**Three-bowl rotary assembly machine**

**Who needs it and why**
- Small makers of fittings still join a headed pin, a loose collar and a bush by hand. They have one fitter and no service contract.
- They want a floor-standing assembly machine, fed by three vibratory bowls, that presses, marks and drops the finished piece.

**The work (given)**
- Bush and collar: steel, 8 x 5 mm, bores 4.1 and 4.3 mm, 1.5 g each.
- Pin: soft steel, 4 x 36 mm, head 7.5 x 4 mm, knurled under the head, 4.9 g. Driving it home takes about 410 N.
- All parts arrive loose and lightly oiled.

**Targets**
- 30 pieces a minute; refilling no more than every 30 minutes.
- A centre mark on the head, at least 0.5 mm across.
- A missing part stops the machine.
- Jams cleared without tools; spares from catalogues.
- Floor space 1.5 x 1.5 m, height 1.1 m, mass 450 kg at most.
- Passes a 1.0 m door with its feeders taken off.

**Site**
- 400 V three-phase with neutral and earth, IEC 60309 16 A; 580 W. Air at 6 bar, G1/4.
- It stands in the customer's fence. It must not run unless the gate switch is connected and closed.
- Electrics to IEC 60204-1.

**Business**
- Six machines a year, build cost up to €45,000. Tooling must pay back within a year.
- Our shop welds, machines, grinds and works sheet. Local suppliers cast, forge, mould, spin, print, stamp, extrude, cut gears and make circuit boards.

---

## What two seconds a piece asks

Thirty a minute leaves 2 s for each step. Half an hour uses 900 of each part: 1.35 kg of rings or 4.4 kg of pins. The bush lies lowest, the collar on it, and the pin drops through both. Once pressed home, its shank hangs 26 mm below the bush, so the nests must stand well above the table.

The load cases are 410 N to press the pin, a mark in soft steel, and 650 N from the full pin feeder.

## Layout: a dial inside, bowls outside

| Choice | Taken | Also weighed | Why it loses |
|---|---|---|---|
| Transfer | Dial, eight nests on 235 mm radius | Straight line at the same 185 mm pitch | 8 x 185 = 1,480 mm fills the floor space before any bowl |
| Bowls | On brackets bolted to the cabinet | On the table | The bowls reach 830 mm to the left of the dial's axis and 788 mm in front of it; a cabinet under them, about 1.26 x 1.21 m, would not pass the door |
| Table | Ground steel plate, 18.5 mm, 97 kg | Cast iron, 50 mm, about 243 kg | Brings the machine to about 506 kg |
| Placing | Two air cylinders per feed | Gripper arms | More axes for short, straight moves; the cost aim decides |
| Dial drive | Bought barrel-cam indexer | Servo table | Needs a drive and its safety circuit; the cam locks itself in the dwell |

Seven nests work at once: bush, collar, pin, ram, marking lever, ejector and empty-nest check. The eighth position is idle and takes the mast of the position sensor.

## Bowls that throw oiled parts

Oiled parts slip on a nearly flat throw, so the spring leaves lean 30° from the upright. At a small bowl's spiral the throw is atan(0.577 x 76/130) = 19° upward. At 0.1° of twist and 100 Hz the vertical acceleration is about 3 g, so the parts hop.

The rings use 272 mm bowls. Pins pack loosely: 4.4 kg makes about 1.4 litres, which would lie some 36 mm deep there and bury the first turn. They get a 390 mm bowl at 50 Hz.

Heavy cast iron bases are the counter-masses, on rubber buffers. The springs are tuned a few per cent above the magnets' 100 and 50 Hz, so the magnets need to give only part of the shaking force.

## One part at a time

Each track stands on a bought in-line vibrator. At its end a bronze shuttle carries one part 18 mm sideways and shuts the inlet behind it. A pusher then slides the part into the nest. Every hand-over steps down; shims set the heights of tracks and heads.

The pin is the awkward one. Its tip starts 2 mm above the collar, and a long shank swings. A fork under the pusher and a gate under the shuttle close round it 7 mm above the collar, with 0.2 mm of play. The pin's 1.2 mm point finds the bore.

In each step the rings feel 0.25 g outward. A pot magnet in each nest holds them: each needs 0.004 N, and the magnet pulls 6 N on contact. It lies level with the bush, so its hold on the collar has to be tested.

## Turning the dial

The ring, nests and spokes have an inertia of about 0.21 kg m². The camshaft turns at 1,400/30 = 47 rpm and moves the dial in a third of a turn, 0.43 s. With a modified sine the peak acceleration is 5.53 x 0.785/0.43² = 23 rad/s².

| Axis | Needs | Has |
|---|---|---|
| Dial | 0.21 x 23 = 5 N m | 30 N m |
| Ram | 410 N | 0.6 x π/4 x (40² - 12²) = 686 N |
| Marking tip | 0.283 mm² x 1,370 MPa = 390 N, to sink its 0.6 mm flat into soft steel | 108 N x 148/30 = 530 N, about 460 N after friction |

After 300 VA for the bowls and 90 W for the 24 V supply, 190 W of the power limit remains. That sets the motor at 0.18 kW, but this is shaft power: at about 60% efficiency it draws 300 W.

## Press and mark without bending the dial

A 32 mm ram cylinder would pull 415 N, which leaves no margin, so the bore is 40 mm. It hangs under the table and pulls a 19 mm column down. The punch stands 69 mm from the column, which makes 686 x 0.069 = 47 N m. Two bushes 125 mm apart take it with 380 N each.

Without support, 686 N at 235 mm would put 161 N m on the indexer's bearing. A hardened anvil therefore stands 0.2 mm under the nest.

Marking directly would need a 32 mm cylinder on a gantry over the nest. A lever with arms of 30 and 148 mm does it with a 16 mm cylinder standing beside the dial.

## Pieces for six machines a year

| Pieces | Material | Process, and what it asks |
|---|---|---|
| Frame, brackets | S235 | Sawn and laser cut, welded; frame holes drilled afterwards from a template |
| Table, carrier plate | S235 | Laser cut, ground on both faces |
| Panels, covers, box | DC01 | Laser cut; covers rolled, box folded; one sheet thickness per piece |
| Feeder bases | Cast iron | Sand cast; only feet, top and rim milled |
| Leaves | Spring steel | Laser cut, flat |
| Bowls | 304 | Rolled walls and coiled spirals, welded; spun cones, screwed in |
| Heads, nests, ring tracks | 42CrMo4, nickelled | Milled, the tracks after laser cutting; pockets open to one side |
| Shuttles, pushers | Phosphor bronze | Milled or turned; the nest magnets don't pull them |
| Dial ring, hub, spokes, ram stand | 6061 | Laser cut or milled; light where it turns |
| Punch, tip, anvils | O1 | Hardened and ground |
| Box door | ABS | Vacuum formed, with draft; six a year don't repay an injection mould |

## Bought parts, cables and air

Indexer, gearmotor, magnets, track vibrators, cylinders, valves, sensors and switchgear come from catalogues. Two 4 mm tubes run to each of nine cylinders. Tubes and sensor leads from above the table pass it through rubber-lined holes. Seven cables leave the front panel through one gland and enter the control box. Each feeder has its own plug. Every panel has an earth screw.

## Assembly and service

Weld the frame and screw on the table. Dowel anvils, ejector and check post to it, then lift the dial drive in from below. The dial, built aside, drops on the indexer's pilot. Ram and lever follow, then tracks and heads, which are shimmed to the nests. Valves, panels and control box come next, and the feeders last, each set 1.5 mm from its track.

A door in the left panel opens to valves and air unit. The lids of the feed heads come off with two thumb screws.

## Check against the brief

| Target | Verdict |
|---|---|
| 30 a minute | To be tested. One camshaft turn takes 1.29 s and the strokes 0.74 s, 2.03 s in a row, so the strokes must overlap the cam's dwell |
| Refill after 30 min | To be tested. 2 kg of rings last 2,000/1.5/30 = 44 min, but 4.4 kg of pins only just 30 min, and the fill shifts the bowl's tuning; how far has to be worked out, and the leaves chosen to suit |
| Pin driven home | Met in force: 686 N, less about 2 x 380 x 0.15 = 114 N of friction in the bushes, against 410 N |
| Mark 0.5 mm | To be tested. About 0.65 mm is expected, but only some 0.03 mm deep, because the tip is blunt; it needs a smaller flat, whose size has to be worked out |
| Missing part stops it | To be tested. A sensor looks into the nest after each feed; the control program must bar the next step |
| Jams without tools | Met at the heads; missed on the tracks, which are closed by M3 screws. Ring covers and pin roof need catches that open by hand and hold at 100 Hz; their room beside the pushers' cylinders has to be worked out |
| Catalogue spares | Met for the dial's drive, magnets, cylinders and sensors; missed for the wearing tools, the leaf springs and two circuit boards, which are our own pieces. Catalogue bowl controllers must replace the boards and their relays, once it is shown that three fit in the box; would the buyer accept a spare set of tools and springs with each machine? |
| Floor space, height | Met: about 1.27 x 1.29 m before the mains plug is in, which leaves it 0.21 m of the 1.5 m; 0.94 m high against 1.1 m |
| 450 kg | Met by estimate: 360 kg, to be weighed |
| 1.0 m door | Met: about 880 mm wide over the foot pads, with feeders and brackets off |
| 580 W | Missed at full load: nameplates add up to 570, without the motor's losses of about 120. A 0.09 kW motor would draw about 180 W, 570 in all, and still give the dial 15 N m; but only 10 W are left for its brake and the 24 V supply's losses, so the whole draw has to be checked, and the motor's heating at 30 starts a minute worked out |
| Fence | Met in the circuit: the safety loop runs through the fence's plug |
| IEC 60204-1 | Missed at the fence. A small stop button would not do as an emergency stop, so the box has a red mushroom head, 40 mm across, on a yellow 60 mm ring, with direct-opening break contacts of its own. It can't be reached from outside the fence, which needs one too, in a housing and wired in series with the gate switch; its place and the length of its lead have to be worked out for the customer's fence. Missed on the box's door too: the main switch sits 394 mm above the floor, the selectors 291 mm and the jog switches 233 mm, where the standard asks for 600 mm. They must move up, and their new places be worked out. The rest is to be tested |
| €45,000 | Not costed. Stock plate, welded tube, air cylinders and a bought indexer serve it, but the parts list has to be priced |
| Tooling paid back in a year | Not shown. Patterns for the bases, chucks for the cones and the door's mould have to be quoted and set against their savings on six machines |
| Mains and air | Met: IEC 60309 inlet, 400 V 16 A with neutral and earth; G1/4 air coupling |

Trade-offs remain. There is no reject chute, so one bad feed stops the machine. The press force isn't measured, so a loose fit can pass; the buyer has to be asked whether it must be. Some pins may fall back at the bowl's outlet and go round again, which has to be tested. The stations have no guard of their own, so the fence's distance from them has to be worked out for each site.

Open points, not yet in the model that follows:
- The fence's emergency stop, height of the door's switches, dial motor, marking tip's flat, track catches and bowl controllers hold up its release.
- The buyer's answers on spares and press force are needed by then too.

design.py (build123d, millimetres) builds the pieces and their assembly, and ends with product, the parts list, where each made piece names the folder of its shop programs. Its other words: bodies: what moves as one, the first standing still; joins: how the copies of a body hold; joints: a tree, each at 0 in the pose drawn; stops: copies that meet at the end of a range; loops: pins that close a linkage; couples: gears, screws, belts and cables; springs: their two ends; cables: drawn only; order: each copy with the way it comes from, and how far; show: about six seconds of the product at work; along: threaded on before the wire is fixed; yearly: how many are made in a year; spec: the ratings, loads, sizes and flows of such a product; drives: what moves each axis; tools: tool points with their payload; unit: two parts of one bought reducer or screw. Part 1 of 5:

FILE: design.py
"""Three-bowl rotary assembly machine.

Three vibratory bowls feed a bush, a collar and a headed pin over vibrated tracks to an eight-nest ring dial that steps clockwise.
A ram presses the pin into the bush, which traps the collar; a lever centre-marks the head, and an ejector drops the piece down a chute.
The stations have no guard of their own: the machine must stand in a fence, whose gate switch and outside buttons plug into the control box.
It doesn't start without that plug, and it stops at any stroke or part that its sensors don't confirm.
"""

import math
from functools import cache
from types import SimpleNamespace as Sizes

from build123d import *


# ---- Stock and threads ----
INCH = 25.4
FOIL, THIN, SHEET, STOUT, HEAVY, THICK = 0.46, 1.21, 1.52, 2.28, 3.04, 3.42  # sheet gauges
PLATE_5, PLATE_6, PLATE_8, PLATE_10, PLATE_13, PLATE_16, PLATE_19 = 4.76, 6.35, 7.94, 9.53, 12.7, 15.88, 19.05
PITCH = {3: 0.5, 4: 0.7, 5: 0.8, 6: 1, 8: 1.25, 10: 1.5, 20: 2.5}  # ISO 261
CLEAR = {3: 3.4, 4: 4.5, 5: 5.5, 6: 6.6, 8: 9, 10: 11}  # ISO 273
HEAD_D = {3: 5.5, 4: 7, 5: 8.5, 6: 10, 8: 13, 10: 16}  # ISO 4762
LEAD_IN, TIGHT = 0.4, 0.02  # a hole that grips a dowel is reamed so much under
BUSH_TIGHT, RUBBER_TIGHT = 0.04, 0.4  # bushes and grommets are sold so much over their seats
WELD_GAP = 0.1
DOWEL_D, DOWEL_IN, BIG_DOWEL_D = 4, 12, 8  # dowels of 24 stand half in each piece

# ---- The work: a headed steel pin through a loose collar, pressed into a bush ----
RING_D, RING_H = 8, 5
PIN_D, PIN_L, PIN_HEAD_D, PIN_HEAD_H, PIN_POINT = 4, 36, 7.5, 4, 1.2  # a lower head would ride over the next on the track
KNURL_D, KNURL_L, BUSH_BORE, COLLAR_BORE = 4.2, RING_H + 1.5, 4.1, 4.3  # the pin drops until its knurl meets the bush; about 410 N drive it home
LANE, SHANK_SLOT = RING_D + 0.4, PLATE_5

# ---- Cabinet ----
WIDTH, DEPTH, TOP = 860, 840, 700
TABLE_T = 18.5  # ground on both faces
UNDER = TOP - TABLE_T
FRAME_X, FRAME_Y = WIDTH / 2 - SHEET, DEPTH / 2 - SHEET
LEG, RAIL, TUBE_WALL, TUBE_R = 3 * INCH, 1.5 * INCH, INCH / 8, 5
LEG_X, LEG_Y = FRAME_X - LEG / 2, FRAME_Y - LEG / 2
PAD, CAP = 100, 73
LEG_TOP = UNDER - PLATE_13
SKIRT = 80  # lower edge of the panels
RAIL_Z = (104, LEG_TOP - RAIL / 2)
MULLION_Z, MULLION_L = RAIL_Z[0] + RAIL / 2, RAIL_Z[1] - RAIL_Z[0] - RAIL
RIVET_NUT = {5: (7, 12), 8: (11, 16)}  # flush rivet nuts take every screw in the tubes: diameter, length
RIVET_PLAIN = 5.5  # their thread begins behind the wall and the bulb
PANEL_EDGE, PANEL_SCREW_Z, RAIL_SCREW_X = 18, (127, 301, 655), 142
CORNERS = [(-1, -1), (1, -1), (1, 1), (-1, 1)]
WELL_D = 230  # the hub under the spokes lies in the table here
LOOM_Z, LOOM_THREAD, LOOM_PITCH, LOOM_CABLES = 298, 50, 12, (9, 9, 6, 5, 5, 9, 9)
PANEL_EARTH_AT = {"Front": (-140, 540), "Right": (300, 250), "Rear": (160, 250), "Left": (-280, 250)}  # as seen from outside
TABLE_EARTH_AT, FRAME_EARTH_Z = (-360, -40), 250
HATCH_AT, HATCH_W, HATCH_H, HATCH_LAP, SIGHT_D = (-72, 502), 496, 216, 16, 36  # the left panel's opening to valves and air unit
HATCH_SCREWS = [(HATCH_AT[0] + x * (HATCH_W / 2 - 40), HATCH_AT[1] + z * (HATCH_H + HATCH_LAP) / 2) for x in (-1, 0, 1) for z in (-1, 1)]
HATCH_EARTH_AT = (HATCH_AT[0] - 100, HATCH_AT[1] - 70)
INLET_AT, AIR_AT, AIR_THREAD = (-230, 250), (-200, 560), 16  # x, z on the rear panel
INLET_HOLE, INLET_FLANGE_T, INLET_SCREWS = 50, 6, [(30 * x, 30 * y) for x, y in CORNERS]  # IEC 60309 panel inlet, flange 75 x 75

# ---- Dial ----
NESTS = 8
STEP = 360 / NESTS
DIAL_D, DIAL_BORE, DIAL_TOP, DIAL_T = 430, 238, 813, 12
HUB_D, HUB_T, PILOT_D, HUB_SCREW_R = 200, 16, 40, 33
SPOKE_T, SPOKE_FOOT, SPOKE_HEAD, SPOKE_NECK = 9, (55, 96), (DIAL_BORE / 2, 154), 18
SPOKE_H = DIAL_TOP - DIAL_T - TOP
SPOKE_TOP_SCREWS, SPOKE_FOOT_SCREWS = (128, 144), (72, 84)
SPOKE_TOP_DOWEL, SPOKE_FOOT_DOWELS, SPOKE_DOWEL_IN = 136, (64, 92), 8
NEST_IN, NEST_LIP, NEST_OUT, NEST_W, NEST_T, NEST_DROP = 163, DIAL_D / 2 + 0.5, 240, 30, 12, 12
NEST_TOP = DIAL_TOP + NEST_T
WORK_R = 235
NEST_SCREWS, FLAG_AT, NEST_DOWEL_AT = [(176, -7), (201, 7)], (172, 9), (204, -9)
FLAG_L, FLAG_TOP = 40, 843
POCKET, POCKET_FLARE, POCKET_MOUTH = RING_D + 0.2, 2.5, RING_D + 1.2
KEEPER_D, KEEPER_L, KEEPER_Z = 6, 10, NEST_T - 1.5 * RING_H  # a pot magnet, level with the bush's middle, holds the rings against 0.25 g outward
FINGER_R, FINGER_GROOVE, FINGER_DIP = 224, 7, 7

# ---- Dial drive: barrel cam indexer and worm geared brake motor ----
CARRIER_D, CARRIER_T, CARRIER_BORE, CARRIER_SCREW_R = 320, 15.5, 96, 145
INDEXER_TOP = UNDER - CARRIER_T
INDEXER_W, INDEXER_H, INDEXER_SHIFT, INDEXER_WALL = 200, 175, 15, 20
INDEXER_SCREWS, INDEXER_DOWELS = [(x * 90, y * 60) for x, y in CORNERS], [(-90, -30), (90, 30)]
TURRET_D, TURRET_FACE = 90, TOP - HUB_T - INDEXER_TOP
CAM_Y, CAM_DROP, CAM_D, JOURNAL_D, CAMSHAFT_D, KEY = 60, 91, 72, 25, 18, 6
WORM_RATIO, WORM_DROP, WORM_X, GEAR_FLANGE_T = 30, 40, 65, 8
GEAR_SCREWS = [(y, z) for y in (-45, 45) for z in (42, -74)]
MOTOR_BOX = (WORM_X + 75, -150, -WORM_DROP)  # middle of the terminal box
SIGNAL_X, SIGNAL_D, SIGNAL_T, SIGNAL_FLAT = -120, 70, 12, 27
SIGNAL_SCREWS = [(-90, CAM_Y - 12), (-90, CAM_Y + 12)]

# ---- Feeder drives; heights from the cover's lower edge, places on a cover as (angle, height) ----
BASE_H, BOSS_D, BOSS_H, BOSS_FILLET, BUFFER_D, BUFFER_H, BUFFER_SINK = 45, 44, 22, 2, 30, 15, 12
SEAT_DROP = BOSS_H - BUFFER_SINK + BUFFER_H + PLATE_13
LEAN = 30  # from the upright; at the spirals it throws the parts 19 degrees upward, so that they hop even when oiled
LEAF_W, LEAF_T, LEAF_END, LEAF_CLEAR, CLAMP_L = 21, HEAVY, 11, 8, 22  # the drives ring 3 and 6 % above their 100 and 50 Hz
STACK = 2 * LEAF_T + FOIL
CLAMP_HEEL, CLAMP_TOE = LEAF_END + (LEAF_CLEAR + STACK / 2 * math.sin(math.radians(LEAN))) / math.cos(math.radians(LEAN)) - 0.1, 11
BLOCK_W, BLOCK_H, BLOCK_BACK, BLOCK_SCREW_Y = 38, 26, 14, 12
MAGNET_PILLAR_D, MAGNET_PILLAR_H, MAGNET_FLANGE, ARMATURE_H = 24, 28, 6, 18
MAGNET_LIFT = MAGNET_PILLAR_H + FOIL
COVER_SCREW_Z, COVER_CLEAR = 16, 0.15
COVER_SLIT_AT, COVER_SLIT = 133, 1  # degrees; a cover springs open over its base, and the screws beside the slit draw it on
# swing: degrees of twist each way, as set for work; most: with the knobs full up; pull: the magnet's peak, in newtons
SMALL = Sizes(cover_d=220, cover_h=185, seat_d=190, feet=(-45, 75, 195), foot_r=85, screws=(-118, 2, 122, 144),
              knob=(-170, 95), toggle=(-142, 58), fuse=(-142, 110), lead=(-95, 60), earth=(-117, 57), bond=-118, plate=(-161, 56, 34, 26),
              leaf=130, packs=(-58, 62, 182), pack_r=76, arm_w=90, coil_d=54, gap=0.65, hertz=100, swing=0.1, most=0.15, pull=240)
LARGE = Sizes(cover_d=296, cover_h=211, seat_d=260, feet=(-30, 90, 210), foot_r=105, screws=(-96, 24, 122, 144),
              knob=(-134, 124), toggle=(-119, 69), fuse=(-150, 135), lead=(-65, 70), earth=(-96, 70), bond=-135, plate=(-138, 62, 48, 56),
              leaf=160, packs=(0, 90, 180, 270), pack_r=112, arm_w=104, coil_d=78, gap=1.3, hertz=50, swing=0.22, most=0.25, pull=600)
for size in (SMALL, LARGE):
    size.base_r = size.cover_d / 2 - THIN - COVER_CLEAR
    size.room = size.leaf * math.cos(math.radians(LEAN)) + 2 * LEAF_CLEAR  # between base and top plate
    size.toe = size.room / 2 * math.tan(math.radians(LEAN)) - STACK / 2 / math.cos(math.radians(LEAN))
    size.floor = BASE_H + size.room + PLATE_16
    size.magnet_h = size.room - MAGNET_LIFT - ARMATURE_H - size.gap
    size.bolt_x = size.coil_d / 2 + 12
    size.torque = size.pull * size.pack_r / 1000 * math.tan(math.radians(LEAN))
    size.bond_r = size.base_r - 24  # the base's earth screw
BLOCK_TOE = SMALL.toe

# ---- Bowls: a rolled wall, a flat bar coiled on edge, a floor and a spun cone ----
TRACK_T, FLOOR_NOTCH, CONE_H, CONE_FLAT, SLEEVE_D = 2, 24, 24, 25, INCH
DISH_D, DISH_RELIEF, DISH_DEPTH = 110, 94, 1  # the clamp bears on its rim only
BOWL_DOWEL_R = 36  # two dowels clock a bowl, and take its 30 or 87 N m of shaking if the clamp settles
# The rings' spiral takes one file only. The floors are thick enough to ring well above the drives' 100 and 50 Hz.
SMALL_BOWL = Sizes(d=272, wall=THIN, low=168, rim=300, width=3 / 8 * INCH, pitch=36, turn=975, floor_t=THICK, cone_r=112, drive=SMALL,
                   lane_r=130.3, notch=(0, 27), outlet=80, outlet_drop=4, step=0, wiper_lift=RING_H + 1)
LARGE_BOWL = Sizes(d=390, wall=SHEET, low=177, rim=348, width=3 / 4 * INCH, pitch=63, turn=675, floor_t=PLATE_5, cone_r=165, drive=LARGE,
                   lane_r=189.6, outlet=115, outlet_drop=41, step=TRACK_T + 0.3, wiper_lift=PIN_HEAD_D + 1)
for size in (SMALL_BOWL, LARGE_BOWL):
    size.inner = size.d / 2 - size.wall - WELD_GAP
    size.coil_r = size.inner - size.width / 2
    size.bed = size.drive.floor + size.floor_t
    size.exit = size.bed + size.pitch * size.turn / 360
    size.climb = math.degrees(math.atan2(size.pitch, 2 * math.pi * size.coil_r))
OUTLET_W, OUTLET_H, OUTLET_GAP = 14, 10, 1.5
# The pins' rails begin under the spiral's end, and stay shallow over the turn below until they have passed the wall
RAIL_LAP, RAIL_SHALLOW, RAIL_DEEP_FROM, RAIL_DEEP, SPACER_H = 4, 12, 62, 43, 5
PIN_GUIDE_START = -80
FAIRING_AT, FAIRING_H = -35, 60
GUIDE_CORNER = Vector(LARGE_BOWL.lane_r + SHANK_SLOT / 2 + SHEET, PIN_GUIDE_START).rotate(Axis.Z, -FAIRING_AT)
FAIRING_L, FAIRING_D = GUIDE_CORNER.Y - WELD_GAP, GUIDE_CORNER.X + SHEET - LARGE_BOWL.d / 2 - WELD_GAP
APRON_L, APRON_W, APRON_SLOPE = 48, 11.5, 10
LARGE_BOWL.notch = (-8, math.degrees(math.acos((LARGE_BOWL.lane_r - SHANK_SLOT / 2 - SHEET - WELD_GAP) / (LARGE_BOWL.d / 2))))
WIPER_BEFORE, WIPER_SPAN = 70, 25
QUEUED_RINGS, QUEUE_STEP, HEAPED_RINGS = 44, 13, ((62, 9), (82, 13), (100, 17))  # on the spiral; on the cone as (radius, count)
QUEUED_PINS, PIN_QUEUE_STEP, HEAPED_PINS = 12, 42, ((70, 5), (118, 11))

# ---- Feed heads: x outward from the dial's axis, z from the floor of the lane ----
ESCAPE, PLACE, RUN = 18, 30, 0.1  # strokes, and running clearance
SPARE = 1  # a solid stop ends a stroke so far before the piston bottoms
STEP_DOWN, HAND_DOWN, INLET_Z = 0.3, 0.5, 2 * RUN  # a part always steps down: lane to nest; outlet to track to inlet; inlet to shuttle to lane
HEAD_IN, PIN_HEAD_IN, HEAD_OUT, HEAD_SIDE, HEAD_LOW, HEAD_HIGH = NEST_OUT + 1, 222, 300, 30, -12, 14
SHUTTLE_X, SHUTTLE_SLOT, SHUTTLE_LOW, SHUTTLE_TAIL, SHUTTLE_NOSE = 254, RING_D + 0.3, -5, 14, 25
STOP_W = 7  # a cross slot makes a lane's end flat, as a stop
NOTCH_X, NOTCH_Y, NOTCH_R, INLET_MOUTH = 262, (9, 31), 5, 11  # the track runs into the head, up to one part before the shuttle
HEAD_WINDOW, WINDOW_SLOT, INLET_SLOT = (LANE + 1.6, LANE + 1, 1.7), 5.1, 7 / 32 * INCH  # for the pin's head (width, height, corner) and its shank
ROD_Z, PUSHER_W, PUSHER_L, LANE_END = 4.2, RING_D - 2 * RUN, 18, 286
PUSHER_TIP = WORK_R + RING_D / 2 + PLACE
# A fork under the pins' pusher and a gate under their shuttle close round the shank, 7 over the collar, and part again to let the head by
SLEEVE_R, SLEEVE_Z, FORK_MOUTH, WEB_T, WEB_PASS = PIN_D / 2 + 0.2, (-31, -23), 6, 4.6, INCH / 4
PIN_FACE, PIN_NOSE, PIN_NOSE_Z, FORK_R = PIN_HEAD_D / 2 + 0.05, -LANE / 2, PIN_HEAD_H + 2, 1.7  # the pusher's face and its stop, from the pin's axis
GATE_Y, GATE_W, GATE_HOOK, GATE_SCREWS, GATE_R = (8, SHUTTLE_NOSE), 8, 3.5, (12, 21), 3.3
POST_L, POST_W = 1.5 * INCH, INCH
POST_X, POST_Y = HEAD_OUT - POST_L / 2, 43
POST_DOWELS, HEAD_SCREWS = [(-9, -5.5), (9, 5.5)], [(-9, 5.5), (9, -5.5)]  # every post stands on two dowels and one M8 screw from under the table
LID_SCREWS = [(285, -20), (250, 50)]

# ---- Tracks, each on an in-line vibrator ----
TRACK_IN, TRACK_LIFT = NOTCH_X + 1, INLET_Z + HAND_DOWN
RAMP_FLAT, RAMP_R, RAMP_T, RAMP_ROOF, RAMP_GROOVE, RAMP_LANE = 25, 50, PLATE_13, 4, RING_H + 0.6, RING_D + 1.6
MOUTH_BEVEL, MOUTH_ANGLE, GROOVE_ANGLE, ROOF_FLARE = 0.6, 8, 3, (12, 2)
PIN_ROOM, PIN_ROOF = PIN_L + 4, (6.3, 12.3)  # a strip over the heads keeps them from riding up on each other
RING_RAMP = Sizes(under=16, band=-9, eye=RAMP_GROOVE / 2, keel_t=RAMP_T, face=ESCAPE - RAMP_LANE / 2 + RAMP_T)
PIN_RAMP = Sizes(under=52, band=-46, eye=-14, keel_t=PLATE_5, face=ESCAPE + SHANK_SLOT / 2 + HEAVY + PLATE_5)
VIBRATOR_X, VIBRATOR_L, VIBRATOR_W, VIBRATOR_H, VIBRATOR_FOOT, VIBRATOR_BODY = 360, 112, 32, 80, 12, 82
VIBRATOR_SCREWS, VIBRATOR_DOWELS = [(-49, 0), (49, 0)], [(-49, -11), (49, 11)]
KEEL_L, KEEL_SCREWS, RIB_T, RIB_H = 70, (-24, 0, 24), 13, 18
THROW, SHAKE = 20, 0.15  # degrees upward, and so far each way at 100 Hz: 50 mm/s on the level

# ---- The three feeds. hand: +1 feeds anticlockwise; side: where the track lies beside the pusher ----
BOWL_REACH = 652  # of the two small bowls, along their station's radius
BUSH = Sizes(name="Bush", bowl=SMALL_BOWL, ramp=RING_RAMP, z=603, turn=0, hand=1, side=1, arm_z=478, station=270, floor=NEST_TOP - 2 * RING_H + STEP_DOWN, hole=(-55, -345))
COLLAR = Sizes(name="Collar", bowl=SMALL_BOWL, ramp=RING_RAMP, z=640, turn=-102, hand=-1, side=-1, arm_z=518, station=225, floor=NEST_TOP - RING_H + STEP_DOWN, hole=(-195, -300))
PIN = Sizes(name="Pin", bowl=LARGE_BOWL, ramp=PIN_RAMP, z=580, turn=0, hand=1, side=-1, arm_z=495, station=180, floor=NEST_TOP + PIN_L + 2, hole=(-345, 20))
FEEDS = (BUSH, COLLAR, PIN)
PIN_BOWL_AT = (-635, -245)
for feed in (BUSH, COLLAR):
    feed.reach, feed.facing = BOWL_REACH, feed.station
PIN.reach = WORK_R + math.sqrt((PIN_BOWL_AT[0] + WORK_R) ** 2 + PIN_BOWL_AT[1] ** 2 - (LARGE_BOWL.lane_r + ESCAPE) ** 2)
PIN.facing = math.degrees(math.atan2(PIN_BOWL_AT[1], PIN_BOWL_AT[0] + WORK_R) + math.atan2(LARGE_BOWL.lane_r + ESCAPE, PIN.reach - WORK_R))
for feed in FEEDS:
    feed.drive = feed.bowl.drive
    feed.head = Rot(0, 0, feed.station) * Pos(WORK_R, 0, feed.floor) * Rot(0, 0, feed.facing - feed.station) * Pos(-WORK_R, 0, 0)
    feed.x, feed.y, _ = (feed.head * Pos(feed.reach, feed.side * ESCAPE - feed.hand * feed.bowl.lane_r, 0)).position
    feed.base = Pos(feed.x, feed.y, feed.z) * Rot(0, 0, feed.turn)
    feed.top = Pos(feed.x, feed.y, feed.z) * Rot(0, 0, feed.facing + 90 * feed.hand)  # the outlet lies on its +x side
    feed.ramp_end = feed.reach - feed.bowl.outlet - OUTLET_GAP
    feed.rise = feed.z + feed.bowl.exit - feed.bowl.step - HAND_DOWN - feed.floor - TRACK_LIFT
    feed.keel = TOP + FOIL + VIBRATOR_H - feed.floor - TRACK_LIFT
    feed.vibrator = feed.head * Pos(VIBRATOR_X, feed.side * (feed.ramp.face - feed.ramp.keel_t - RIB_T / 2), TOP - feed.floor)
    feed.place = PLACE - SPARE * (feed is PIN)  # a ring's pusher stops on the ring
    feed.floor_turn = feed.facing + feed.hand * (90 - feed.bowl.turn) - feed.turn  # of the bowl's floor on its top plate
# Bush and collar share floor and top plate; the collar's floor lies face down
SMALL.floor_dowel, LARGE.floor_dowel = (COLLAR.floor_turn - BUSH.floor_turn) / 2, 0
SMALL.plate_dowel, LARGE.plate_dowel = BUSH.floor_turn + SMALL.floor_dowel, PIN.floor_turn

# ---- Feeder brackets ----
BRACKET_W, BRACKET_H, BRACKET_LAND, BRACKET_SCREWS = 80, 150, 8, [(8, -42), (8, -127)]
ARM_W, ARM_T, ARM_END, ARM_HOLE = 2.75 * INCH, INCH, 32, 25  # the M20 post shifts 2.5 each way in the hole
GUSSET_OUT, GUSSET_DOWN, GUSSET_X = 100, 108, -30
STEM_D, STEM_L, COLLAR_D, COLLAR_H, SPIGOT_D, RELIEF = 20, 134, 36, 10, 25, 6
for feed in (BUSH, COLLAR):
    feed.bracket, feed.overhang = Pos(feed.x, -DEPTH / 2, feed.arm_z), -feed.y - DEPTH / 2
PIN.bracket, PIN.overhang = Pos(-WIDTH / 2, PIN.y, PIN.arm_z) * Rot(0, 0, -90), -PIN.x - WIDTH / 2

# ---- Air cylinders: bore, body, rod, nose thread and length, stroke, and the rod's shoulder ahead of the body when drawn in ----
ROD_THREAD, CYLINDER_DEAD, CYLINDER_CAP, PISTON_L, FITTING = 8, 46, 18, 10, 14
ESCAPER = Sizes(bore=10, body=12, rod=4, nose=8, nose_l=13, stroke=ESCAPE + 2 * SPARE, nut=(13, 4), tail=False)
PLACER = Sizes(bore=16, body=18, rod=5, nose=10, nose_l=13, stroke=PLACE, nut=(16, 5), tail=False)
MARKER = Sizes(bore=16, body=18, rod=5, nose=10, nose_l=8, stroke=25, reach=10, tail=True)
for size, room in ((ESCAPER, HEAD_SIDE - SHUTTLE_TAIL - SPARE), (PLACER, HEAD_OUT - PUSHER_TIP - PUSHER_L)):
    size.stand_off = size.nut[1] + 1  # it is turned square, within one pitch, and held by its lock nut
    size.reach = room + size.stand_off

# ---- Joining ram: x outward from the dial's axis ----
RAM_STATION, RAM_STROKE = 135, 25
RAM_AT = Rot(0, 0, RAM_STATION)
RAM_BODY, RAM_BODY_L, RAM_BOLTS, RAM_BORE, RAM_ROD = 55, 70, 38, 40, 12  # ISO 21287 cylinder 40 x 25 under the table
RAM_SHOULDER, RAM_STUD = 7, (10, 1.25, 19)  # ISO 21287: WH, and the rod's thread, pitch and length
COLUMN_X, COLUMN_D, COLUMN_HOLE, GUIDE_X, GUIDE_D, GUIDE_L = 304, 3 / 4 * INCH, 21, 274, 8, 100
COLUMN_LOW = UNDER + RAM_SHOULDER + RAM_STROKE
BUSH_OD, BUSH_L, GUIDE_BUSH_OD, GUIDE_BUSH_L = 7 / 8 * INCH, INCH, 10, 12
RAM_ARM_Z, RAM_ARM_T, RAM_ARM_W, RAM_ARM_X, COLUMN_SINK = 890, 15, 32, (218, 322), 4
STAND_W, STAND_FRONT, STAND_BACK, STAND_HEEL, STAND_TOE, TOE_H = 32, 286, 322, 360, 258, 20
STAND_H, LUG_X, LUG_Z = RAM_ARM_Z - RAM_STROKE - 1 - TOP, 264, (105, 130)
STAND_SCREW_X, STAND_DOWEL_X = (268, 339), (281, 351)
HOLDER, HOLDER_H, HOLDER_SCREW_X, PUNCH_D = 34, 30, 11, 8
RAM_OVERTRAVEL, TIP_OVERTRAVEL = 3, 1  # punch and marking tip could go on so far when they have done their work
PUNCH_TIP = NEST_TOP + PIN_HEAD_H + RAM_STROKE - RAM_OVERTRAVEL
ANVIL_GAP, ANVIL_RAMP = 0.2, (0.6, 10)  # under the nests, set by the choice of shim; depth and angle of the lead-ins
ANVIL_L, ANVIL_W, ANVIL_H, ANVIL_GROOVE = 1.25 * INCH, INCH, DIAL_TOP - NEST_DROP - ANVIL_GAP - FOIL - TOP, (8, 14)

# ---- Marking lever ----
MARK_AT = Rot(0, 0, 90)
PIVOT_X, PIVOT_Z, PIVOT_D, LEVER_ARM, LEVER_H, LEVER_T, FORK_GAP = -30, 853, 8, 148, 20, 12.7, 13
LEVER_TILT = math.degrees(math.atan2(MARKER.stroke / 2, LEVER_ARM))
LEVER_END, LEVER_SLOT, CLEVIS_PIN_D, CLEVIS_SLOT = 9, 4, 6, 6.06
TIP_D, TIP_POINT, TIP_SHANK, TIP_IN = 8, 0.6, 5, 10  # 460 N after friction leave a mark 0.65 across
LANDING, TIP_DROP = math.radians(LEVER_TILT) + TIP_OVERTRAVEL / PIVOT_X, PIVOT_Z - NEST_TOP - PIN_HEAD_H  # at this tilt the point meets the head's centre
TIP_ARM = TIP_DROP * math.sin(LANDING) - PIVOT_X * math.cos(LANDING)
TIP_L = TIP_DROP * math.cos(LANDING) + PIVOT_X * math.sin(LANDING) - LEVER_H / 2
FORK_X, FORK_Y, FORK_Z, FORK_SCREW_X, FORK_SCREW_Z = (-58, -12), (220, 275), (833, 869), (-37, -21), 844
PILLAR_X, PILLAR_W, PILLAR_T, PILLAR_TOP, PILLAR_SCREW_X = -7, 3 * INCH, INCH, 854, 25
CLEVIS_L, CLEVIS_W, CLEVIS_LOW, CLEVIS_HIGH, CLEVIS_FLOOR = 32, 25, -24, 14, -13
CLEVIS_AT = (PIVOT_X + LEVER_ARM, WORK_R, PIVOT_Z + MARKER.stroke / 2)
MARKER_Z = CLEVIS_AT[2] + CLEVIS_LOW - MARKER.stroke - MARKER.reach
SOCKET_H, SOCKET_D = MARKER_Z - CYLINDER_DEAD - MARKER.stroke - TOP, INCH

# ---- Position sensor's arm, ejector, chute and empty-nest check ----
MAST_AT, MAST, MAST_H, MAST_SCREW = Rot(0, 0, 45) * Pos(272, 0, TOP), 1.25 * INCH, 165, 8
SENSOR_ARM_W, ELBOW_R = 32, 88
SENSOR_AT, SENSOR_L, SENSOR_GAP = (-FLAG_AT[1], FLAG_AT[0]), 40, 1
EJECT, EJECT_POST_AT, EJECT_POST_W, EJECT_POST_TOP = 20, (270, 28), 3 / 4 * INCH, 799
SHOE_L, SHOE_W, SHOE_HEEL = 47, 30, 12.5
SHELF_X, SLIDE_X, SLIDE_W, SLIDE_H, CARRIAGE_H, SLIDE_SCREW_X, CARRIAGE_SCREW_X, SHELF_SCREW_Y = (248, 308), (250, 296), 30, 20, 9, (254, 290), (262, 284), 6
SLIDE_Z = EJECT_POST_TOP + PLATE_5
FINGER_ARM_Z = SLIDE_Z + SLIDE_H + CARRIAGE_H
CHUTE_W, CHUTE_H, CHUTE_L, CHUTE_SLOPE, CHUTE_EAR, CHUTE_SCREW_Z = 28, 16, 520, 30, (0, 56, 44), (766, 776)
CHUTE_X = EJECT_POST_AT[0] - EJECT_POST_W / 2 - CHUTE_W / 2
CHUTE_AT = Pos(CHUTE_X, -22, 768) * Rot(-CHUTE_SLOPE, 0, 0)
CHUTE_SLOT_Y, CHUTE_WINDOW_Z = (88, 168), (505, 545)
CHECK_AT, CHECK_TOP, EYE_Z, EYE_SCREW_Z, EYE_T = (186, -229), 877, DIAL_TOP + KEEPER_Z, 12, 12  # the beam enters the pocket's mouth, and meets any part left on its floor
GROMMET_HOLE = 25
MARKER_HOLE, EJECT_HOLE, CHECK_HOLE = (165, 250), (285, 72), (178, -195)
TABLE_GROMMETS = [feed.hole for feed in FEEDS] + [MARKER_HOLE, EJECT_HOLE, CHECK_HOLE]

# ---- Under the table: (middle, length along y, width, height) ----
MANIFOLD = Sizes(at=(-345, -175), l=170, w=66, h=50, ear=10)
SENSOR_BOX = Sizes(at=(-300, 130), l=200, w=36, h=20, ear=10)
AIR_UNIT = Sizes(at=(-350, 250), l=70, w=44, h=110, ear=10)
GAUGE_Y, GAUGE_DROP = 10, 91
VALVE_PITCH, PORT_PITCH, SENSOR_PORTS = 16, 16, 24

# ---- Control box ----
BOX_X, BOX_Z, BOX_W, BOX_H, BOX_D, BOX_R = 195, 350, 380, 512, 168, SHEET
BOX_AT = Pos(BOX_X, -DEPTH / 2, BOX_Z) * Rot(90, 0, 0)  # its x to the right, y up, z out of the cabinet
BOX_MULLION_X, BOX_SCREW_Y, PLATE_SCREW_Y = (-145, 115), (-205, 235), (-175, 202)
DOOR_T, DOOR_CLEAR, DOOR_CORNER, DOOR_SKIRT, DOOR_RIM, DOOR_BEVEL, DOOR_RISE, DOOR_DRAFT = 2.3, 2, 5, 22, 12, 15, 19, 3
GASKET_T, GASKET_W, GASKET_GAP = 4.5, 9, 3  # a dust seal, squeezed by a third
DOOR_Z = BOX_D + GASKET_GAP
DOOR_FACE = DOOR_Z + DOOR_RISE + DOOR_T
DOOR_SCREW_Y, DOOR_SCREW_Z, CLINCH_HOLE = (-175, 175), BOX_D - 9, 5.4
DEVICE_D = 22  # IEC 60947-5-1 panel hole 22.3
COUNTER_AT, MAIN_AT, SELECTOR_AT, JOG_AT, BADGE_AT = (0, 170), (0, 44), [(-32, -59), (32, -59)], [(-100, -117), (100, -117)], (-136, 211)
BADGE_PITCH, MAIN_PEG_Y, MAIN_PEG_D = 32, -28, 4  # the peg keeps the main switch from turning
GLAND_Y, GLAND_Z = [-12, -38, -64, -90, -116, 96, 124], 125  # on the left wall
SOCKET_Y, SOCKET_Z, SOCKET_THREAD, PLUG_L = (-35, -110, -180), 45, 20, 58
BOX_EARTH_AT = (-55, 60)  # on the right wall: y, z
FENCE_AT = (-29, 130)  # on the right wall: y, z
BUTTON_AT, STEP_SWITCH_AT = [(152, 56), (152, 112)], (155, 16)  # on the roof: x, z
BUTTON_PLATE_AT, BUTTON_PLATE_W, BUTTON_PLATE_L, BUTTON_PLATE_SCREWS = (152, 74), 62, 138, [(126, 78), (178, 78)]
STOP_RING_D, STOP_RING_T = 60, 1.5  # the emergency stop's yellow ground
CONSOLE_AT = Pos(BOX_X, -DEPTH / 2 - 60, BOX_Z + BOX_H / 2)
DECK_L, DECK_W, DECK_SCREWS, DECK_HOLE = 240, 112, [(x, y) for x in (-110, 0, 110) for y in (-47,)] + [(-110, 44), (110, 44)], 30
CONSOLE_Y, CONSOLE_L, CONSOLE_W, CONSOLE_H, CONSOLE_WALL = 12, 168, 80, 46, 8
CONSOLE_SCREWS = [(x, y) for x in (-79, 0, 79) for y in (-36, 36)]
POT_AT, RUN_SWITCH_AT, LAMP_AT = [(x, 10) for x in (-36, 5, 46)], [(x, -14) for x in (-56, -15, 26)], (64, -12)
CHASSIS_W, CHASSIS_Y, CHASSIS_T, CHASSIS_LIFT = 330, (-190, 212), PLATE_5, 10  # also the heat sink of the relays
CHASSIS_FACE = SHEET + CHASSIS_LIFT + CHASSIS_T
DIN_Y, DIN_L, DIN_SCREW_X, DIN_H = (150, 15), 290, 135, 7.5  # EN 60715 rail 35 x 7.5
GEAR = {  # on the rails: row, x, width, height, depth
    "Breaker": (0, -108, 54, 84, 68), "Control breaker": (0, -62, 36, 84, 68), "Power supply": (0, -15, 54, 90, 96), "Safety relay": (0, 25, 22, 96, 100),
    "Motor contactor": (0, 56, 36, 70, 70), "Motor starter": (0, 87, 22, 96, 100), "Feeder contactor": (0, 118, 36, 70, 70),
    "Terminals": (1, -75, 110, 52, 44), "PLC": (1, 62, 150, 90, 85),
}
BOARD_AT, BOARD_L, BOARD_W, BOARD_T, BOARD_INSET, BOARD_LIFT = [(x, -115) for x in (36, 116)], 96, 72, 1.6, 5, 10
BOARD_SCREWS = [(x * (BOARD_W / 2 - BOARD_INSET), y * (BOARD_L / 2 - BOARD_INSET)) for x, y in CORNERS]
TERMINAL_Y, TIMER_X = 41, (-20, 0, 20)  # the timer board has a channel for each bowl
BOARD_TERMINALS = {"mains": (-15, TERMINAL_Y), "zero out": (15, TERMINAL_Y), "magnets": (0, -TERMINAL_Y), "supply": (-10, TERMINAL_Y), "zero in": (-10, -TERMINAL_Y)}
RELAY_AT, RELAY_W, RELAY_L, RELAY_H, RELAY_BASE, RELAY_PITCH = [(x, -115) for x in (-122, -76, -30)], 44, 58, 24, 3, 47.6  # panel solid-state relays

FOOT = (Align.CENTER, Align.CENTER, Align.MIN)
HANG = (Align.CENTER, Align.CENTER, Align.MAX)
UP, DOWN, RIGHT, LEFT, BACK, FRONT = (0, 0, 1), (0, 0, -1), (1, 0, 0), (-1, 0, 0), (0, 1, 0), (0, -1, 0)


# ---- Features that many pieces share ----
def polar(r, angle, z=0):
    return Vector(r * math.cos(math.radians(angle)), r * math.sin(math.radians(angle)), z)


def spot(frame, x=0, y=0, z=0):
    """A point of a frame, in the machine's coordinates."""
    return (frame * Pos(x, y, z)).position


def heading(frame, way):
    return spot(frame, *way) - frame.position


def facing(point, way):
    """A place whose z axis points that way."""
    return Plane(Vector(point), z_dir=Vector(way)).location


def level(spots, z):
    return [(x, y, z) for x, y, *_ in spots]


def drill(d, depth, mouths, way=DOWN):
    with Locations(*[facing(mouth, way) for mouth in mouths]):
        Cylinder(d / 2, depth, align=FOOT, mode=Mode.SUBTRACT)


def countersink(d, mouths, way=DOWN):
    with Locations(*[facing(mouth, way) for mouth in mouths]):
        Cone(d / 2, d / 8, d * 3 / 8, align=FOOT, mode=Mode.SUBTRACT)


def tap(d, depth, mouths, way=DOWN, pitch=None):
    """A blind thread; the tap drill runs three pitches deeper."""
    pitch = pitch or PITCH[d]
    drill(d, depth, mouths, way)
    drill(round(d - pitch, 1), depth + 3 * pitch, mouths, way)


def ream(d, depth, mouths, way=DOWN):
    """An H7 seat with its lead-in."""
    drill(d, depth, mouths, way)
    countersink(d + 2 * LEAD_IN, mouths, way)


def counterbore(d, depth, mouths, way=DOWN):
    """Sinks a cap screw's head 0.5 below the face."""
    drill(CLEAR[d], depth, mouths, way)
    drill(HEAD_D[d] + 1.5, d + 0.5, mouths, way)


def sunk(d, depth, mouths, way=DOWN):
    """Takes an ISO 10642 countersunk screw."""
    drill(CLEAR[d], depth, mouths, way)
    countersink(2.24 * d, mouths, way)


def slab(x, y, z, mode=Mode.ADD):
    """A box between two limits along each axis."""
    with Locations((sum(x) / 2, sum(y) / 2, sum(z) / 2)):
        Box(*(abs(b - a) for a, b in (x, y, z)), mode=mode)


def boss(d, length, feet, way=UP):
    with Locations(*[facing(foot, way) for foot in feet]):
        Cylinder(d / 2, length, align=FOOT)


def wedge(r, angles, z):
    """Takes a sector about the z axis away, between two heights."""
    with Locations((0, 0, z[0])):
        Cylinder(r, z[1] - z[0], arc_size=abs(angles[1] - angles[0]), rotation=(0, 0, min(angles)), align=(Align.NONE, Align.NONE, Align.MIN), mode=Mode.SUBTRACT)


def bevel(start, end, depth, angle):
    """Slants a face down to an edge that has the metal on its left; a negative angle takes the underside."""
    along = Vector(end) - Vector(start)
    with BuildSketch(Plane(start, x_dir=along.rotate(Axis.Z, 90), z_dir=along), mode=Mode.PRIVATE) as slant:
        Polygon((0, 0), (depth / math.tan(math.radians(abs(angle))), 0), (0, -math.copysign(depth, angle)), align=None)
    extrude(slant.sketch, amount=along.length, dir=along, mode=Mode.SUBTRACT)


def dowel_holes(spots, z, way, fit=0):
    ream(DOWEL_D - fit, DOWEL_IN + 1, level(spots, z), way)


def post_foot():
    tap(8, 19, [(0, 0, 0)], UP)
    dowel_holes(POST_DOWELS, 0, UP)


# ---- Cabinet ----
def tube(size, length):
    with BuildSketch() as section:
        RectangleRounded(size, size, TUBE_R)
        RectangleRounded(size - 2 * TUBE_WALL, size - 2 * TUBE_WALL, TUBE_R - TUBE_WALL, mode=Mode.SUBTRACT)
    extrude(section.sketch, amount=length)


def bracket_screws(feed):
    return [spot(feed.bracket, x, 0, z) for x, z in BRACKET_SCREWS]


def box_screws(heights):
    return [(x, y) for x in BOX_MULLION_X for y in heights]


def make_foot_pad():
    with BuildPart() as pad:
        with BuildSketch():
            RectangleRounded(PAD, PAD, 3)
        extrude(amount=PLATE_10)
    return pad.part


def make_leg_cap():
    with BuildPart() as cap:
        with BuildSketch():
            RectangleRounded(CAP, CAP, TUBE_R)
        extrude(amount=PLATE_13)
        drill(10, PLATE_13, [(0, 0, PLATE_13)])
    return cap.part


def leg(bracket=()):
    edge = SHEET + LEG / 2 - PANEL_EDGE
    with BuildPart() as part:
        tube(LEG, LEG_TOP - PLATE_10)
        drill(RIVET_NUT[5][0], TUBE_WALL, [(-edge, -LEG / 2, z - PLATE_10) for z in PANEL_SCREW_Z], BACK)
        drill(RIVET_NUT[5][0], TUBE_WALL, [(-LEG / 2, -edge, z - PLATE_10) for z in PANEL_SCREW_Z], RIGHT)
        for at in bracket:
            drill(RIVET_NUT[8][0], TUBE_WALL, [(at.X + LEG_X, -LEG / 2, at.Z - PLATE_10)], BACK)
    return part.part


def make_leg():
    return leg()


def make_bracket_leg():
    return leg(bracket_screws(COLLAR))


def rail(length, *holes, earth=None):
    """Square tube along z, with holes for rivet nuts (thread, distance from its start) in the face toward -y, and an earth screw behind."""
    with BuildPart() as part:
        tube(RAIL, length)
        for d, z in holes:
            drill(RIVET_NUT[d][0], TUBE_WALL, [(0, -RAIL / 2, z)], BACK)
        if earth:
            drill(4, TUBE_WALL, [(0, RAIL / 2, earth)], FRONT)
    return part.part


def make_long_rail():
    half = LEG_X - LEG / 2
    return rail(2 * half, (5, half - RAIL_SCREW_X), (5, half + RAIL_SCREW_X))


def make_side_rail():
    return rail(2 * LEG_Y - LEG, (5, LEG_Y - LEG / 2))


def make_cross_rail():
    start = LEG / 2 - LEG_X
    return rail(BOX_X + BOX_MULLION_X[0] - RAIL / 2 - start, (8, bracket_screws(BUSH)[0].X - start))


def make_box_mullion():
    return rail(MULLION_L, *[(d, BOX_Z + y - MULLION_Z) for d, heights in ((8, BOX_SCREW_Y), (5, PLATE_SCREW_Y)) for y in heights])


def make_feeder_mullion():
    return rail(MULLION_L, *[(8, at.Z - MULLION_Z) for at in bracket_screws(PIN)], earth=FRAME_EARTH_Z - MULLION_Z)


def panel_screws(width, front=False):
    """Places on a panel of that overall width, as seen from outside; the control box covers one on the front."""
    along = (-RAIL_SCREW_X, RAIL_SCREW_X) if width == WIDTH else (0,)
    spots = [(x * (width / 2 - PANEL_EDGE), z) for x in (-1, 1) for z in PANEL_SCREW_Z] + [(x, z) for x in along for z in RAIL_Z]
    return [at for at in spots if not (front and at == (RAIL_SCREW_X, RAIL_Z[0]))]


def panel(name, width, length, holes=(), window=None):
    with BuildPart() as part:
        with BuildSketch():
            with Locations((0, (SKIRT + TOP) / 2)):
                RectangleRounded(length, TOP - SKIRT, 2)
            for d, spots in ((CLEAR[5], panel_screws(width, name == "Front")), (CLEAR[4], [PANEL_EARTH_AT[name]]), *holes):
                with Locations(*spots):
                    Circle(d / 2, mode=Mode.SUBTRACT)
            if window:
                with Locations(window[0]):
                    RectangleRounded(*window[1], 3, mode=Mode.SUBTRACT)
        extrude(amount=SHEET)
    return part.part


def make_front_panel():
    on_box = lambda heights: [(BOX_X + x, BOX_Z + y) for x, y in box_screws(heights)]
    brackets = [(at.X, at.Z) for feed in (BUSH, COLLAR) for at in bracket_screws(feed)]
    return panel("Front", WIDTH, WIDTH, [(CLEAR[8], brackets + on_box(BOX_SCREW_Y)), (CLEAR[5], on_box(PLATE_SCREW_Y)), (LOOM_THREAD + 0.4, [(BUSH.x, LOOM_Z)])])


def make_rear_panel():
    holes = [(d, [(-x, z)]) for d, (x, z) in ((INLET_HOLE, INLET_AT), (AIR_THREAD + 0.4, AIR_AT))]
    holes.append((CLEAR[4], [(x - INLET_AT[0], z + INLET_AT[1]) for x, z in INLET_SCREWS]))
    return panel("Rear", WIDTH, WIDTH, holes, ((-CHUTE_X, sum(CHUTE_WINDOW_Z) / 2), (CHUTE_W + 6, CHUTE_WINDOW_Z[1] - CHUTE_WINDOW_Z[0])))


def make_left_panel():
    holes = [(CLEAR[8], [(-at.Y, at.Z) for at in bracket_screws(PIN)]), (CLINCH_HOLE, HATCH_SCREWS)]
    return panel("Left", DEPTH, 2 * FRAME_Y - 1, holes, (HATCH_AT, (HATCH_W, HATCH_H)))


def make_right_panel():
    return panel("Right", DEPTH, 2 * FRAME_Y - 1)


def make_service_door():
    """It comes off without the pins' feeder; the gauge is read through its round hole."""
    gauge = (-AIR_UNIT.at[1] - GAUGE_Y, UNDER - GAUGE_DROP)
    local = lambda spots: [(x - HATCH_AT[0], z - HATCH_AT[1]) for x, z in spots]
    return flat_plate(HATCH_W + 2 * HATCH_LAP, HATCH_H + 2 * HATCH_LAP, SHEET, 6, (CLEAR[4], local(HATCH_SCREWS + [HATCH_EARTH_AT])), (SIGHT_D, local([gauge])))


def post_frames():
    """Where the posts that take one screw and two dowels stand on the table."""
    frames = {f"{feed.name} post": feed.head * Pos(POST_X, feed.side * POST_Y, TOP - feed.floor) for feed in FEEDS}
    frames |= {"Ram anvil": RAM_AT * Pos(WORK_R, 0, TOP), "Lever anvil": MARK_AT * Pos(WORK_R, 0, TOP)}
    return frames | {"Mast": MAST_AT, "Ejector post": Pos(*EJECT_POST_AT, TOP) * Rot(0, 0, 90), "Check post": Pos(*CHECK_AT, TOP) * Rot(0, 0, 90)}


def ears(unit):
    return [(unit.at[0], unit.at[1] + side * (unit.l + unit.ear) / 2) for side in (-1, 1)]


CARRIER_SCREWS = [polar(CARRIER_SCREW_R, angle) for angle in (60, 90, 120, 240, 270, 300)]
CARRIER_DOWELS = [polar(CARRIER_SCREW_R, angle) for angle in (30, 210)]
RAM_SCREWS = [spot(RAM_AT, COLUMN_X + x * RAM_BOLTS / 2, y * RAM_BOLTS / 2) for x, y in CORNERS]
STAND_SCREWS = [spot(RAM_AT, x) for x in STAND_SCREW_X]
PILLAR_AT = Pos(PILLAR_X, FORK_Y[1] + PILLAR_T / 2, TOP)
PILLAR_SCREWS = [spot(PILLAR_AT, side * PILLAR_SCREW_X) for side in (-1, 1)]
UNIT_SCREWS = [at for unit in (MANIFOLD, SENSOR_BOX, AIR_UNIT) for at in ears(unit)]


def make_table():
    posts = post_frames().values()
    dowels = [spot(post, *at) for post in (*posts, PILLAR_AT) for at in POST_DOWELS] + [spot(RAM_AT, x) for x in STAND_DOWEL_X]
    with BuildPart() as table:
        with BuildSketch():
            RectangleRounded(2 * FRAME_X, 2 * FRAME_Y, 3)
            Circle(WELL_D / 2, mode=Mode.SUBTRACT)
            with Locations(*TABLE_GROMMETS):
                Circle(GROMMET_HOLE / 2, mode=Mode.SUBTRACT)
            with Locations(spot(RAM_AT, COLUMN_X)):
                Circle(COLUMN_HOLE / 2, mode=Mode.SUBTRACT)
            with Locations((CHUTE_X, sum(CHUTE_SLOT_Y) / 2)):
                RectangleRounded(CHUTE_W + 4, CHUTE_SLOT_Y[1] - CHUTE_SLOT_Y[0], 3, mode=Mode.SUBTRACT)
        extrude(amount=TABLE_T)
        sunk(10, TABLE_T, [(x * LEG_X, y * LEG_Y, TABLE_T) for x, y in CORNERS])
        drill(CLEAR[6], TABLE_T, level(PILLAR_SCREWS + [CLEVIS_AT], TABLE_T))
        drill(CLEAR[8], TABLE_T, level([post.position for post in posts] + STAND_SCREWS, TABLE_T))
        ream(DOWEL_D - TIGHT, TABLE_T, level(dowels + [spot(feed.vibrator, *at) for feed in FEEDS for at in VIBRATOR_DOWELS], TABLE_T))
        tap(6, 11, level([spot(feed.vibrator, *at) for feed in FEEDS for at in VIBRATOR_SCREWS], TABLE_T))
        ream(BIG_DOWEL_D - TIGHT, TABLE_T, level(CARRIER_DOWELS, 0), UP)
        tap(8, 11.5, level(CARRIER_SCREWS, 0), UP)
        tap(5, 12.5, level(RAM_SCREWS + UNIT_SCREWS, 0), UP)
        tap(4, 10, level([TABLE_EARTH_AT], 0), UP)
    return table.part


# ---- Feeder brackets and seats ----
def make_bracket_plate():
    with BuildPart() as plate:
        with BuildSketch():
            with Locations((0, BRACKET_LAND - BRACKET_H / 2)):
                RectangleRounded(BRACKET_W, BRACKET_H, 4)
        extrude(amount=PLATE_10)
        drill(CLEAR[8], PLATE_10, level(BRACKET_SCREWS, PLATE_10))
    return plate.part


def make_gusset():
    with BuildPart() as gusset:
        with BuildSketch():
            Polygon((0, 0), (0, -GUSSET_DOWN), (16, -GUSSET_DOWN), (GUSSET_OUT, -12), (GUSSET_OUT, 0), align=None)
        extrude(amount=PLATE_8)
    return gusset.part


def bracket_arm(feed):
    with BuildPart() as arm:
        Box(ARM_W, ARM_T, feed.overhang - PLATE_10 + ARM_END, align=FOOT)
        drill(ARM_HOLE, ARM_T, [(0, ARM_T / 2, feed.overhang - PLATE_10)], FRONT)
    return arm.part


def make_bush_arm():
    return bracket_arm(BUSH)


def make_collar_arm():
    return bracket_arm(COLLAR)


def make_pin_arm():
    return bracket_arm(PIN)


def make_feeder_post():
    with BuildPart() as post:
        Cylinder(SPIGOT_D / 2, PLATE_13 - 2, align=FOOT)
        Cylinder(COLLAR_D / 2, COLLAR_H, align=HANG)
        Cylinder(STEM_D / 2, STEM_L, align=HANG)
        chamfer(post.edges().sort_by(Axis.Z)[0], 2)
        chamfer(post.edges().sort_by(Axis.Z)[-1], 1)
    return post.part


def seat(size):
    feet = [polar(size.foot_r, angle) for angle in size.feet]
    with BuildPart() as part:
        with BuildSketch():
            Circle(size.seat_d / 2)
            with Locations(*feet):
                Circle(BOSS_D / 2)
            Circle(SPIGOT_D / 2 + 0.2, mode=Mode.SUBTRACT)
        extrude(amount=PLATE_13)
        drill(CLEAR[8], PLATE_13, level(feet, PLATE_13))
    return part.part


def make_small_seat():
    return seat(SMALL)


def make_large_seat():
    return seat(LARGE)


# ---- Feeder drives ----
def pack_frames(size, hand=1):
    """Each spring pack on the base's top face; its leaves lean toward the frame's +x, against the feed."""
    return [Rot(0, 0, angle) * Pos(size.pack_r, 0, 0) * Rot(0, 0, -90 * hand) for angle in size.packs]


def block_screws(size, end):
    """end: -1 under the lower blocks, +1 over the upper ones."""
    return [spot(pack, end * (size.toe - BLOCK_TOE), y) for pack in pack_frames(size) for y in (-BLOCK_SCREW_Y, BLOCK_SCREW_Y)]


def drive_base(size):
    feet = [polar(size.foot_r, angle) for angle in size.feet]
    with BuildPart() as base:
        Cylinder(size.base_r, BASE_H, align=FOOT)
        with Locations(*feet):
            Cone(BOSS_D / 2 - 2, BOSS_D / 2 - 1, BOSS_H, align=HANG)
        fillet([wire.edge() for wire in base.faces().filter_by(Plane.XY).sort_by(Axis.Z)[len(feet)].inner_wires()], BOSS_FILLET)
        drill(BUFFER_D + 3, BUFFER_SINK, level(feet, -BOSS_H), UP)
        tap(8, 14, level(feet, BUFFER_SINK - BOSS_H), UP)
        tap(6, 12, level(block_screws(size, -1), BASE_H))
        tap(8, 18, [(x, 0, BASE_H) for x in (-size.bolt_x, size.bolt_x)])
        tap(4, 10, [polar(size.bond_r, size.bond, BASE_H)])
        for angle in size.screws:
            drill(4, 11, [polar(size.base_r + 1, angle, COVER_SCREW_Z)], polar(-1, angle))
            tap(4, 10, [polar(size.base_r, angle, COVER_SCREW_Z)], polar(-1, angle))
    return base.part


def make_small_base():
    return drive_base(SMALL)


def make_large_base():
    return drive_base(LARGE)


def leaf_frame(size):
    """The middle of a pack: y up the leaves, z through them toward the lower block."""
    return Pos(0, 0, size.room / 2) * Rot(0, LEAN, 0) * Plane.YZ.location


def make_spring_block():
    slope = math.tan(math.radians(LEAN))
    clamp = Pos(SMALL.toe - BLOCK_TOE, 0, 0) * leaf_frame(SMALL) * Pos(0, LEAF_END - SMALL.leaf / 2, STACK / 2)
    with BuildPart() as block:
        with BuildSketch(Plane.XZ):
            Polygon((-BLOCK_TOE, 0), (BLOCK_BACK, 0), (BLOCK_BACK, BLOCK_H), (BLOCK_H * slope - BLOCK_TOE, BLOCK_H), align=None)
        extrude(amount=BLOCK_W / 2, both=True)
        drill(CLEAR[6], BLOCK_H, [(0, y, BLOCK_H) for y in (-BLOCK_SCREW_Y, BLOCK_SCREW_Y)])
        tap(8, 14, [clamp.position], heading(clamp, UP))
    return block.part


def strip(length, thickness, holes, middle=0):
    with BuildPart() as part:
        with BuildSketch():
            with Locations((0, middle)):
                RectangleRounded(LEAF_W, length, 2)
            with Locations(*[(0, y) for y in holes]):
                Circle(CLEAR[8] / 2, mode=Mode.SUBTRACT)
        extrude(amount=thickness)
    return part.part


def make_short_leaf():
    return strip(SMALL.leaf, LEAF_T, (LEAF_END - SMALL.leaf / 2, SMALL.leaf / 2 - LEAF_END))


def make_long_leaf():
    return strip(LARGE.leaf, LEAF_T, (LEAF_END - LARGE.leaf / 2, LARGE.leaf / 2 - LEAF_END))


def make_shim():
    return strip(CLAMP_L, FOIL, (0,))


def make_clamp_plate():
    """Its long end lies against the base or the top plate, so that it can't turn with the screw."""
    return strip(CLAMP_HEEL + CLAMP_TOE, PLATE_6, (0,), (CLAMP_HEEL - CLAMP_TOE) / 2)


def make_magnet_pillar():
    return sleeve(MAGNET_PILLAR_D, CLEAR[8], MAGNET_PILLAR_H)


def make_magnet_shim():
    return ring(CLEAR[8], MAGNET_PILLAR_D, FOIL)

def bowl_dowels(angle, z):
    return [polar(side * BOWL_DOWEL_R, angle, z) for side in (-1, 1)]


def top_plate(size):
    with BuildPart() as plate:
        with BuildSketch() as outline:
            Circle(size.pack_r - 16)
            with Locations(*[Rot(0, 0, angle) for angle in size.packs]):
                RectangleRounded(size.pack_r + BLOCK_W / 2, size.arm_w, 6, align=(Align.MIN, Align.CENTER))
            fillet([v for v in outline.vertices() if abs(math.hypot(v.X, v.Y) - size.pack_r + 16) < 0.01], 10)
        extrude(amount=PLATE_16)
        drill(6, PLATE_16, level(block_screws(size, 1) + [(0, y) for y in (-size.bolt_x, size.bolt_x)], PLATE_16))
        drill(10, PLATE_16, [(0, 0, PLATE_16)])
        ream(BIG_DOWEL_D - TIGHT, PLATE_16, bowl_dowels(size.plate_dowel, PLATE_16))
    return plate.part


def make_small_top_plate():
    return top_plate(SMALL)


def make_large_top_plate():
    return top_plate(LARGE)


def cover_holes(size):
    """(diameter, angle, height) of each hole in a drive's cover."""
    fittings = [(7.3, *size.knob), (6.3, *size.toggle), (12.3, *size.fuse), (12, *size.lead), (CLEAR[4], *size.earth)]
    return fittings + [(CLEAR[4], angle, COVER_SCREW_Z) for angle in size.screws]


def cover(size):
    with BuildPart() as part:
        Cylinder(size.cover_d / 2, size.cover_h, align=FOOT)
        Cylinder(size.cover_d / 2 - THIN, size.cover_h, align=FOOT, mode=Mode.SUBTRACT)
        wedge(size.cover_d, (COVER_SLIT_AT - COVER_SLIT / 2, COVER_SLIT_AT + COVER_SLIT / 2), (0, size.cover_h))
        for d, angle, z in cover_holes(size):
            drill(d, 5, [polar(size.cover_d / 2 + 1, angle, z)], polar(-1, angle))
    return part.part


def make_small_cover():
    return cover(SMALL)


def make_large_cover():
    return cover(LARGE)


def rating_plate(size):
    r, (_, _, width, height) = size.cover_d / 2, size.plate
    with BuildPart() as plate:
        with BuildSketch(Plane.XZ):
            with Locations((r + FOIL / 2, height / 2)):
                Rectangle(FOIL, height)
        revolve(revolution_arc=math.degrees(width / r))
    return plate.part


def make_small_rating_plate():
    return rating_plate(SMALL)


def make_large_rating_plate():
    return rating_plate(LARGE)


# ---- Bowls ----
def bowl_wall(size, hand):
    with BuildPart() as wall:
        Cylinder(size.d / 2, size.rim - size.low, align=FOOT)
        Cylinder(size.d / 2 - size.wall, size.rim - size.low, align=FOOT, mode=Mode.SUBTRACT)
        wedge(size.d, [hand * angle for angle in size.notch], (size.exit - size.outlet_drop - size.low, size.rim))
    return wall.part


def make_bush_wall():
    return bowl_wall(BUSH.bowl, BUSH.hand)


def make_collar_wall():
    return bowl_wall(COLLAR.bowl, COLLAR.hand)


def make_pin_wall():
    return bowl_wall(PIN.bowl, PIN.hand)


def spiral(size, hand):
    path = Edge.make_helix(size.pitch, size.pitch * size.turn / 360, size.coil_r, lefthand=hand < 0)
    with BuildPart() as track:
        with BuildSketch(Plane(path @ 0, x_dir=RIGHT, z_dir=path % 0)):
            Rectangle(size.width, TRACK_T)
        sweep(path=path, is_frenet=True)
    return track.part


def make_bush_spiral():
    return spiral(BUSH.bowl, BUSH.hand)


def make_collar_spiral():
    return spiral(COLLAR.bowl, COLLAR.hand)


def make_pin_spiral():
    return spiral(PIN.bowl, PIN.hand)


def bowl_floor(size):
    """The spiral rises out of the notch in its rim."""
    inside, span = size.inner - size.width - 0.2, FLOOR_NOTCH * SMALL_BOWL.pitch / size.pitch
    with BuildPart() as floor:
        Cylinder(size.inner, size.floor_t, align=FOOT)
        wedge(size.d, (-0.1, span), (0, size.floor_t))
        Cylinder(inside, size.floor_t, align=FOOT)
        drill(CLEAR[10], size.floor_t, [(0, 0, size.floor_t)])
        ream(BIG_DOWEL_D, size.floor_t, bowl_dowels(size.drive.floor_dowel, 0), UP)
    return floor.part


def make_small_floor():
    return bowl_floor(SMALL_BOWL)


def make_large_floor():
    return bowl_floor(LARGE_BOWL)


def bowl_cone(size):
    """Drawn as it is spun, mouth upward."""
    slope, bore = math.atan2(CONE_H, size.cone_r - CONE_FLAT), CLEAR[10] / 2
    with BuildPart() as cone:
        with BuildSketch(Plane.XZ):
            Polygon((bore, 0), (CONE_FLAT + THIN * math.tan(slope / 2), 0), (size.cone_r + THIN * math.sin(slope), THIN + CONE_H - THIN * math.cos(slope)),
                    (size.cone_r, THIN + CONE_H), (CONE_FLAT, THIN), (bore, THIN), align=None)
        revolve()
    return cone.part


def make_small_cone():
    return bowl_cone(SMALL_BOWL)


def make_large_cone():
    return bowl_cone(LARGE_BOWL)


def sleeve(d, bore, length):
    with BuildPart() as part:
        Cylinder(d / 2, length, align=FOOT)
        chamfer(part.edges().filter_by(GeomType.CIRCLE), 0.5)
        drill(bore, length, [(0, 0, length)])
    return part.part


def make_bowl_clamp():
    with BuildPart() as clamp:
        Cylinder(DISH_D / 2, PLATE_13, align=FOOT)
        drill(DISH_RELIEF, DISH_DEPTH, [(0, 0, 0)], UP)
        drill(CLEAR[10], PLATE_13, [(0, 0, PLATE_13)])
    return clamp.part


def make_cone_sleeve():
    return sleeve(SLEEVE_D - 1.4, CLEAR[10], CONE_H - PLATE_13)


def wiper(size):
    """Sweeps all that stands higher than one layer off the spiral. Its edge grows out of the wall without a nose; it is welded in at the spiral's slope."""
    with BuildPart() as part:
        with BuildSketch():
            with BuildLine():
                ThreePointArc(*(polar(size.inner, angle) for angle in (0, WIPER_SPAN / 2, WIPER_SPAN)))
                Polyline(polar(size.inner, WIPER_SPAN), polar(size.inner - size.width, WIPER_SPAN), polar(size.inner, 0))
            make_face()
        extrude(amount=STOUT, dir=UP)
    return part.part


def make_small_wiper():
    return wiper(SMALL_BOWL)


def make_large_wiper():
    return wiper(LARGE_BOWL)


def make_outlet():
    with BuildPart() as outlet:
        Box(SMALL_BOWL.outlet - 0.2, OUTLET_W, OUTLET_H, align=FOOT)
        slab((-SMALL_BOWL.outlet, SMALL_BOWL.outlet), (-LANE / 2, LANE / 2), (SMALL_BOWL.outlet_drop, OUTLET_H), Mode.SUBTRACT)
    return outlet.part
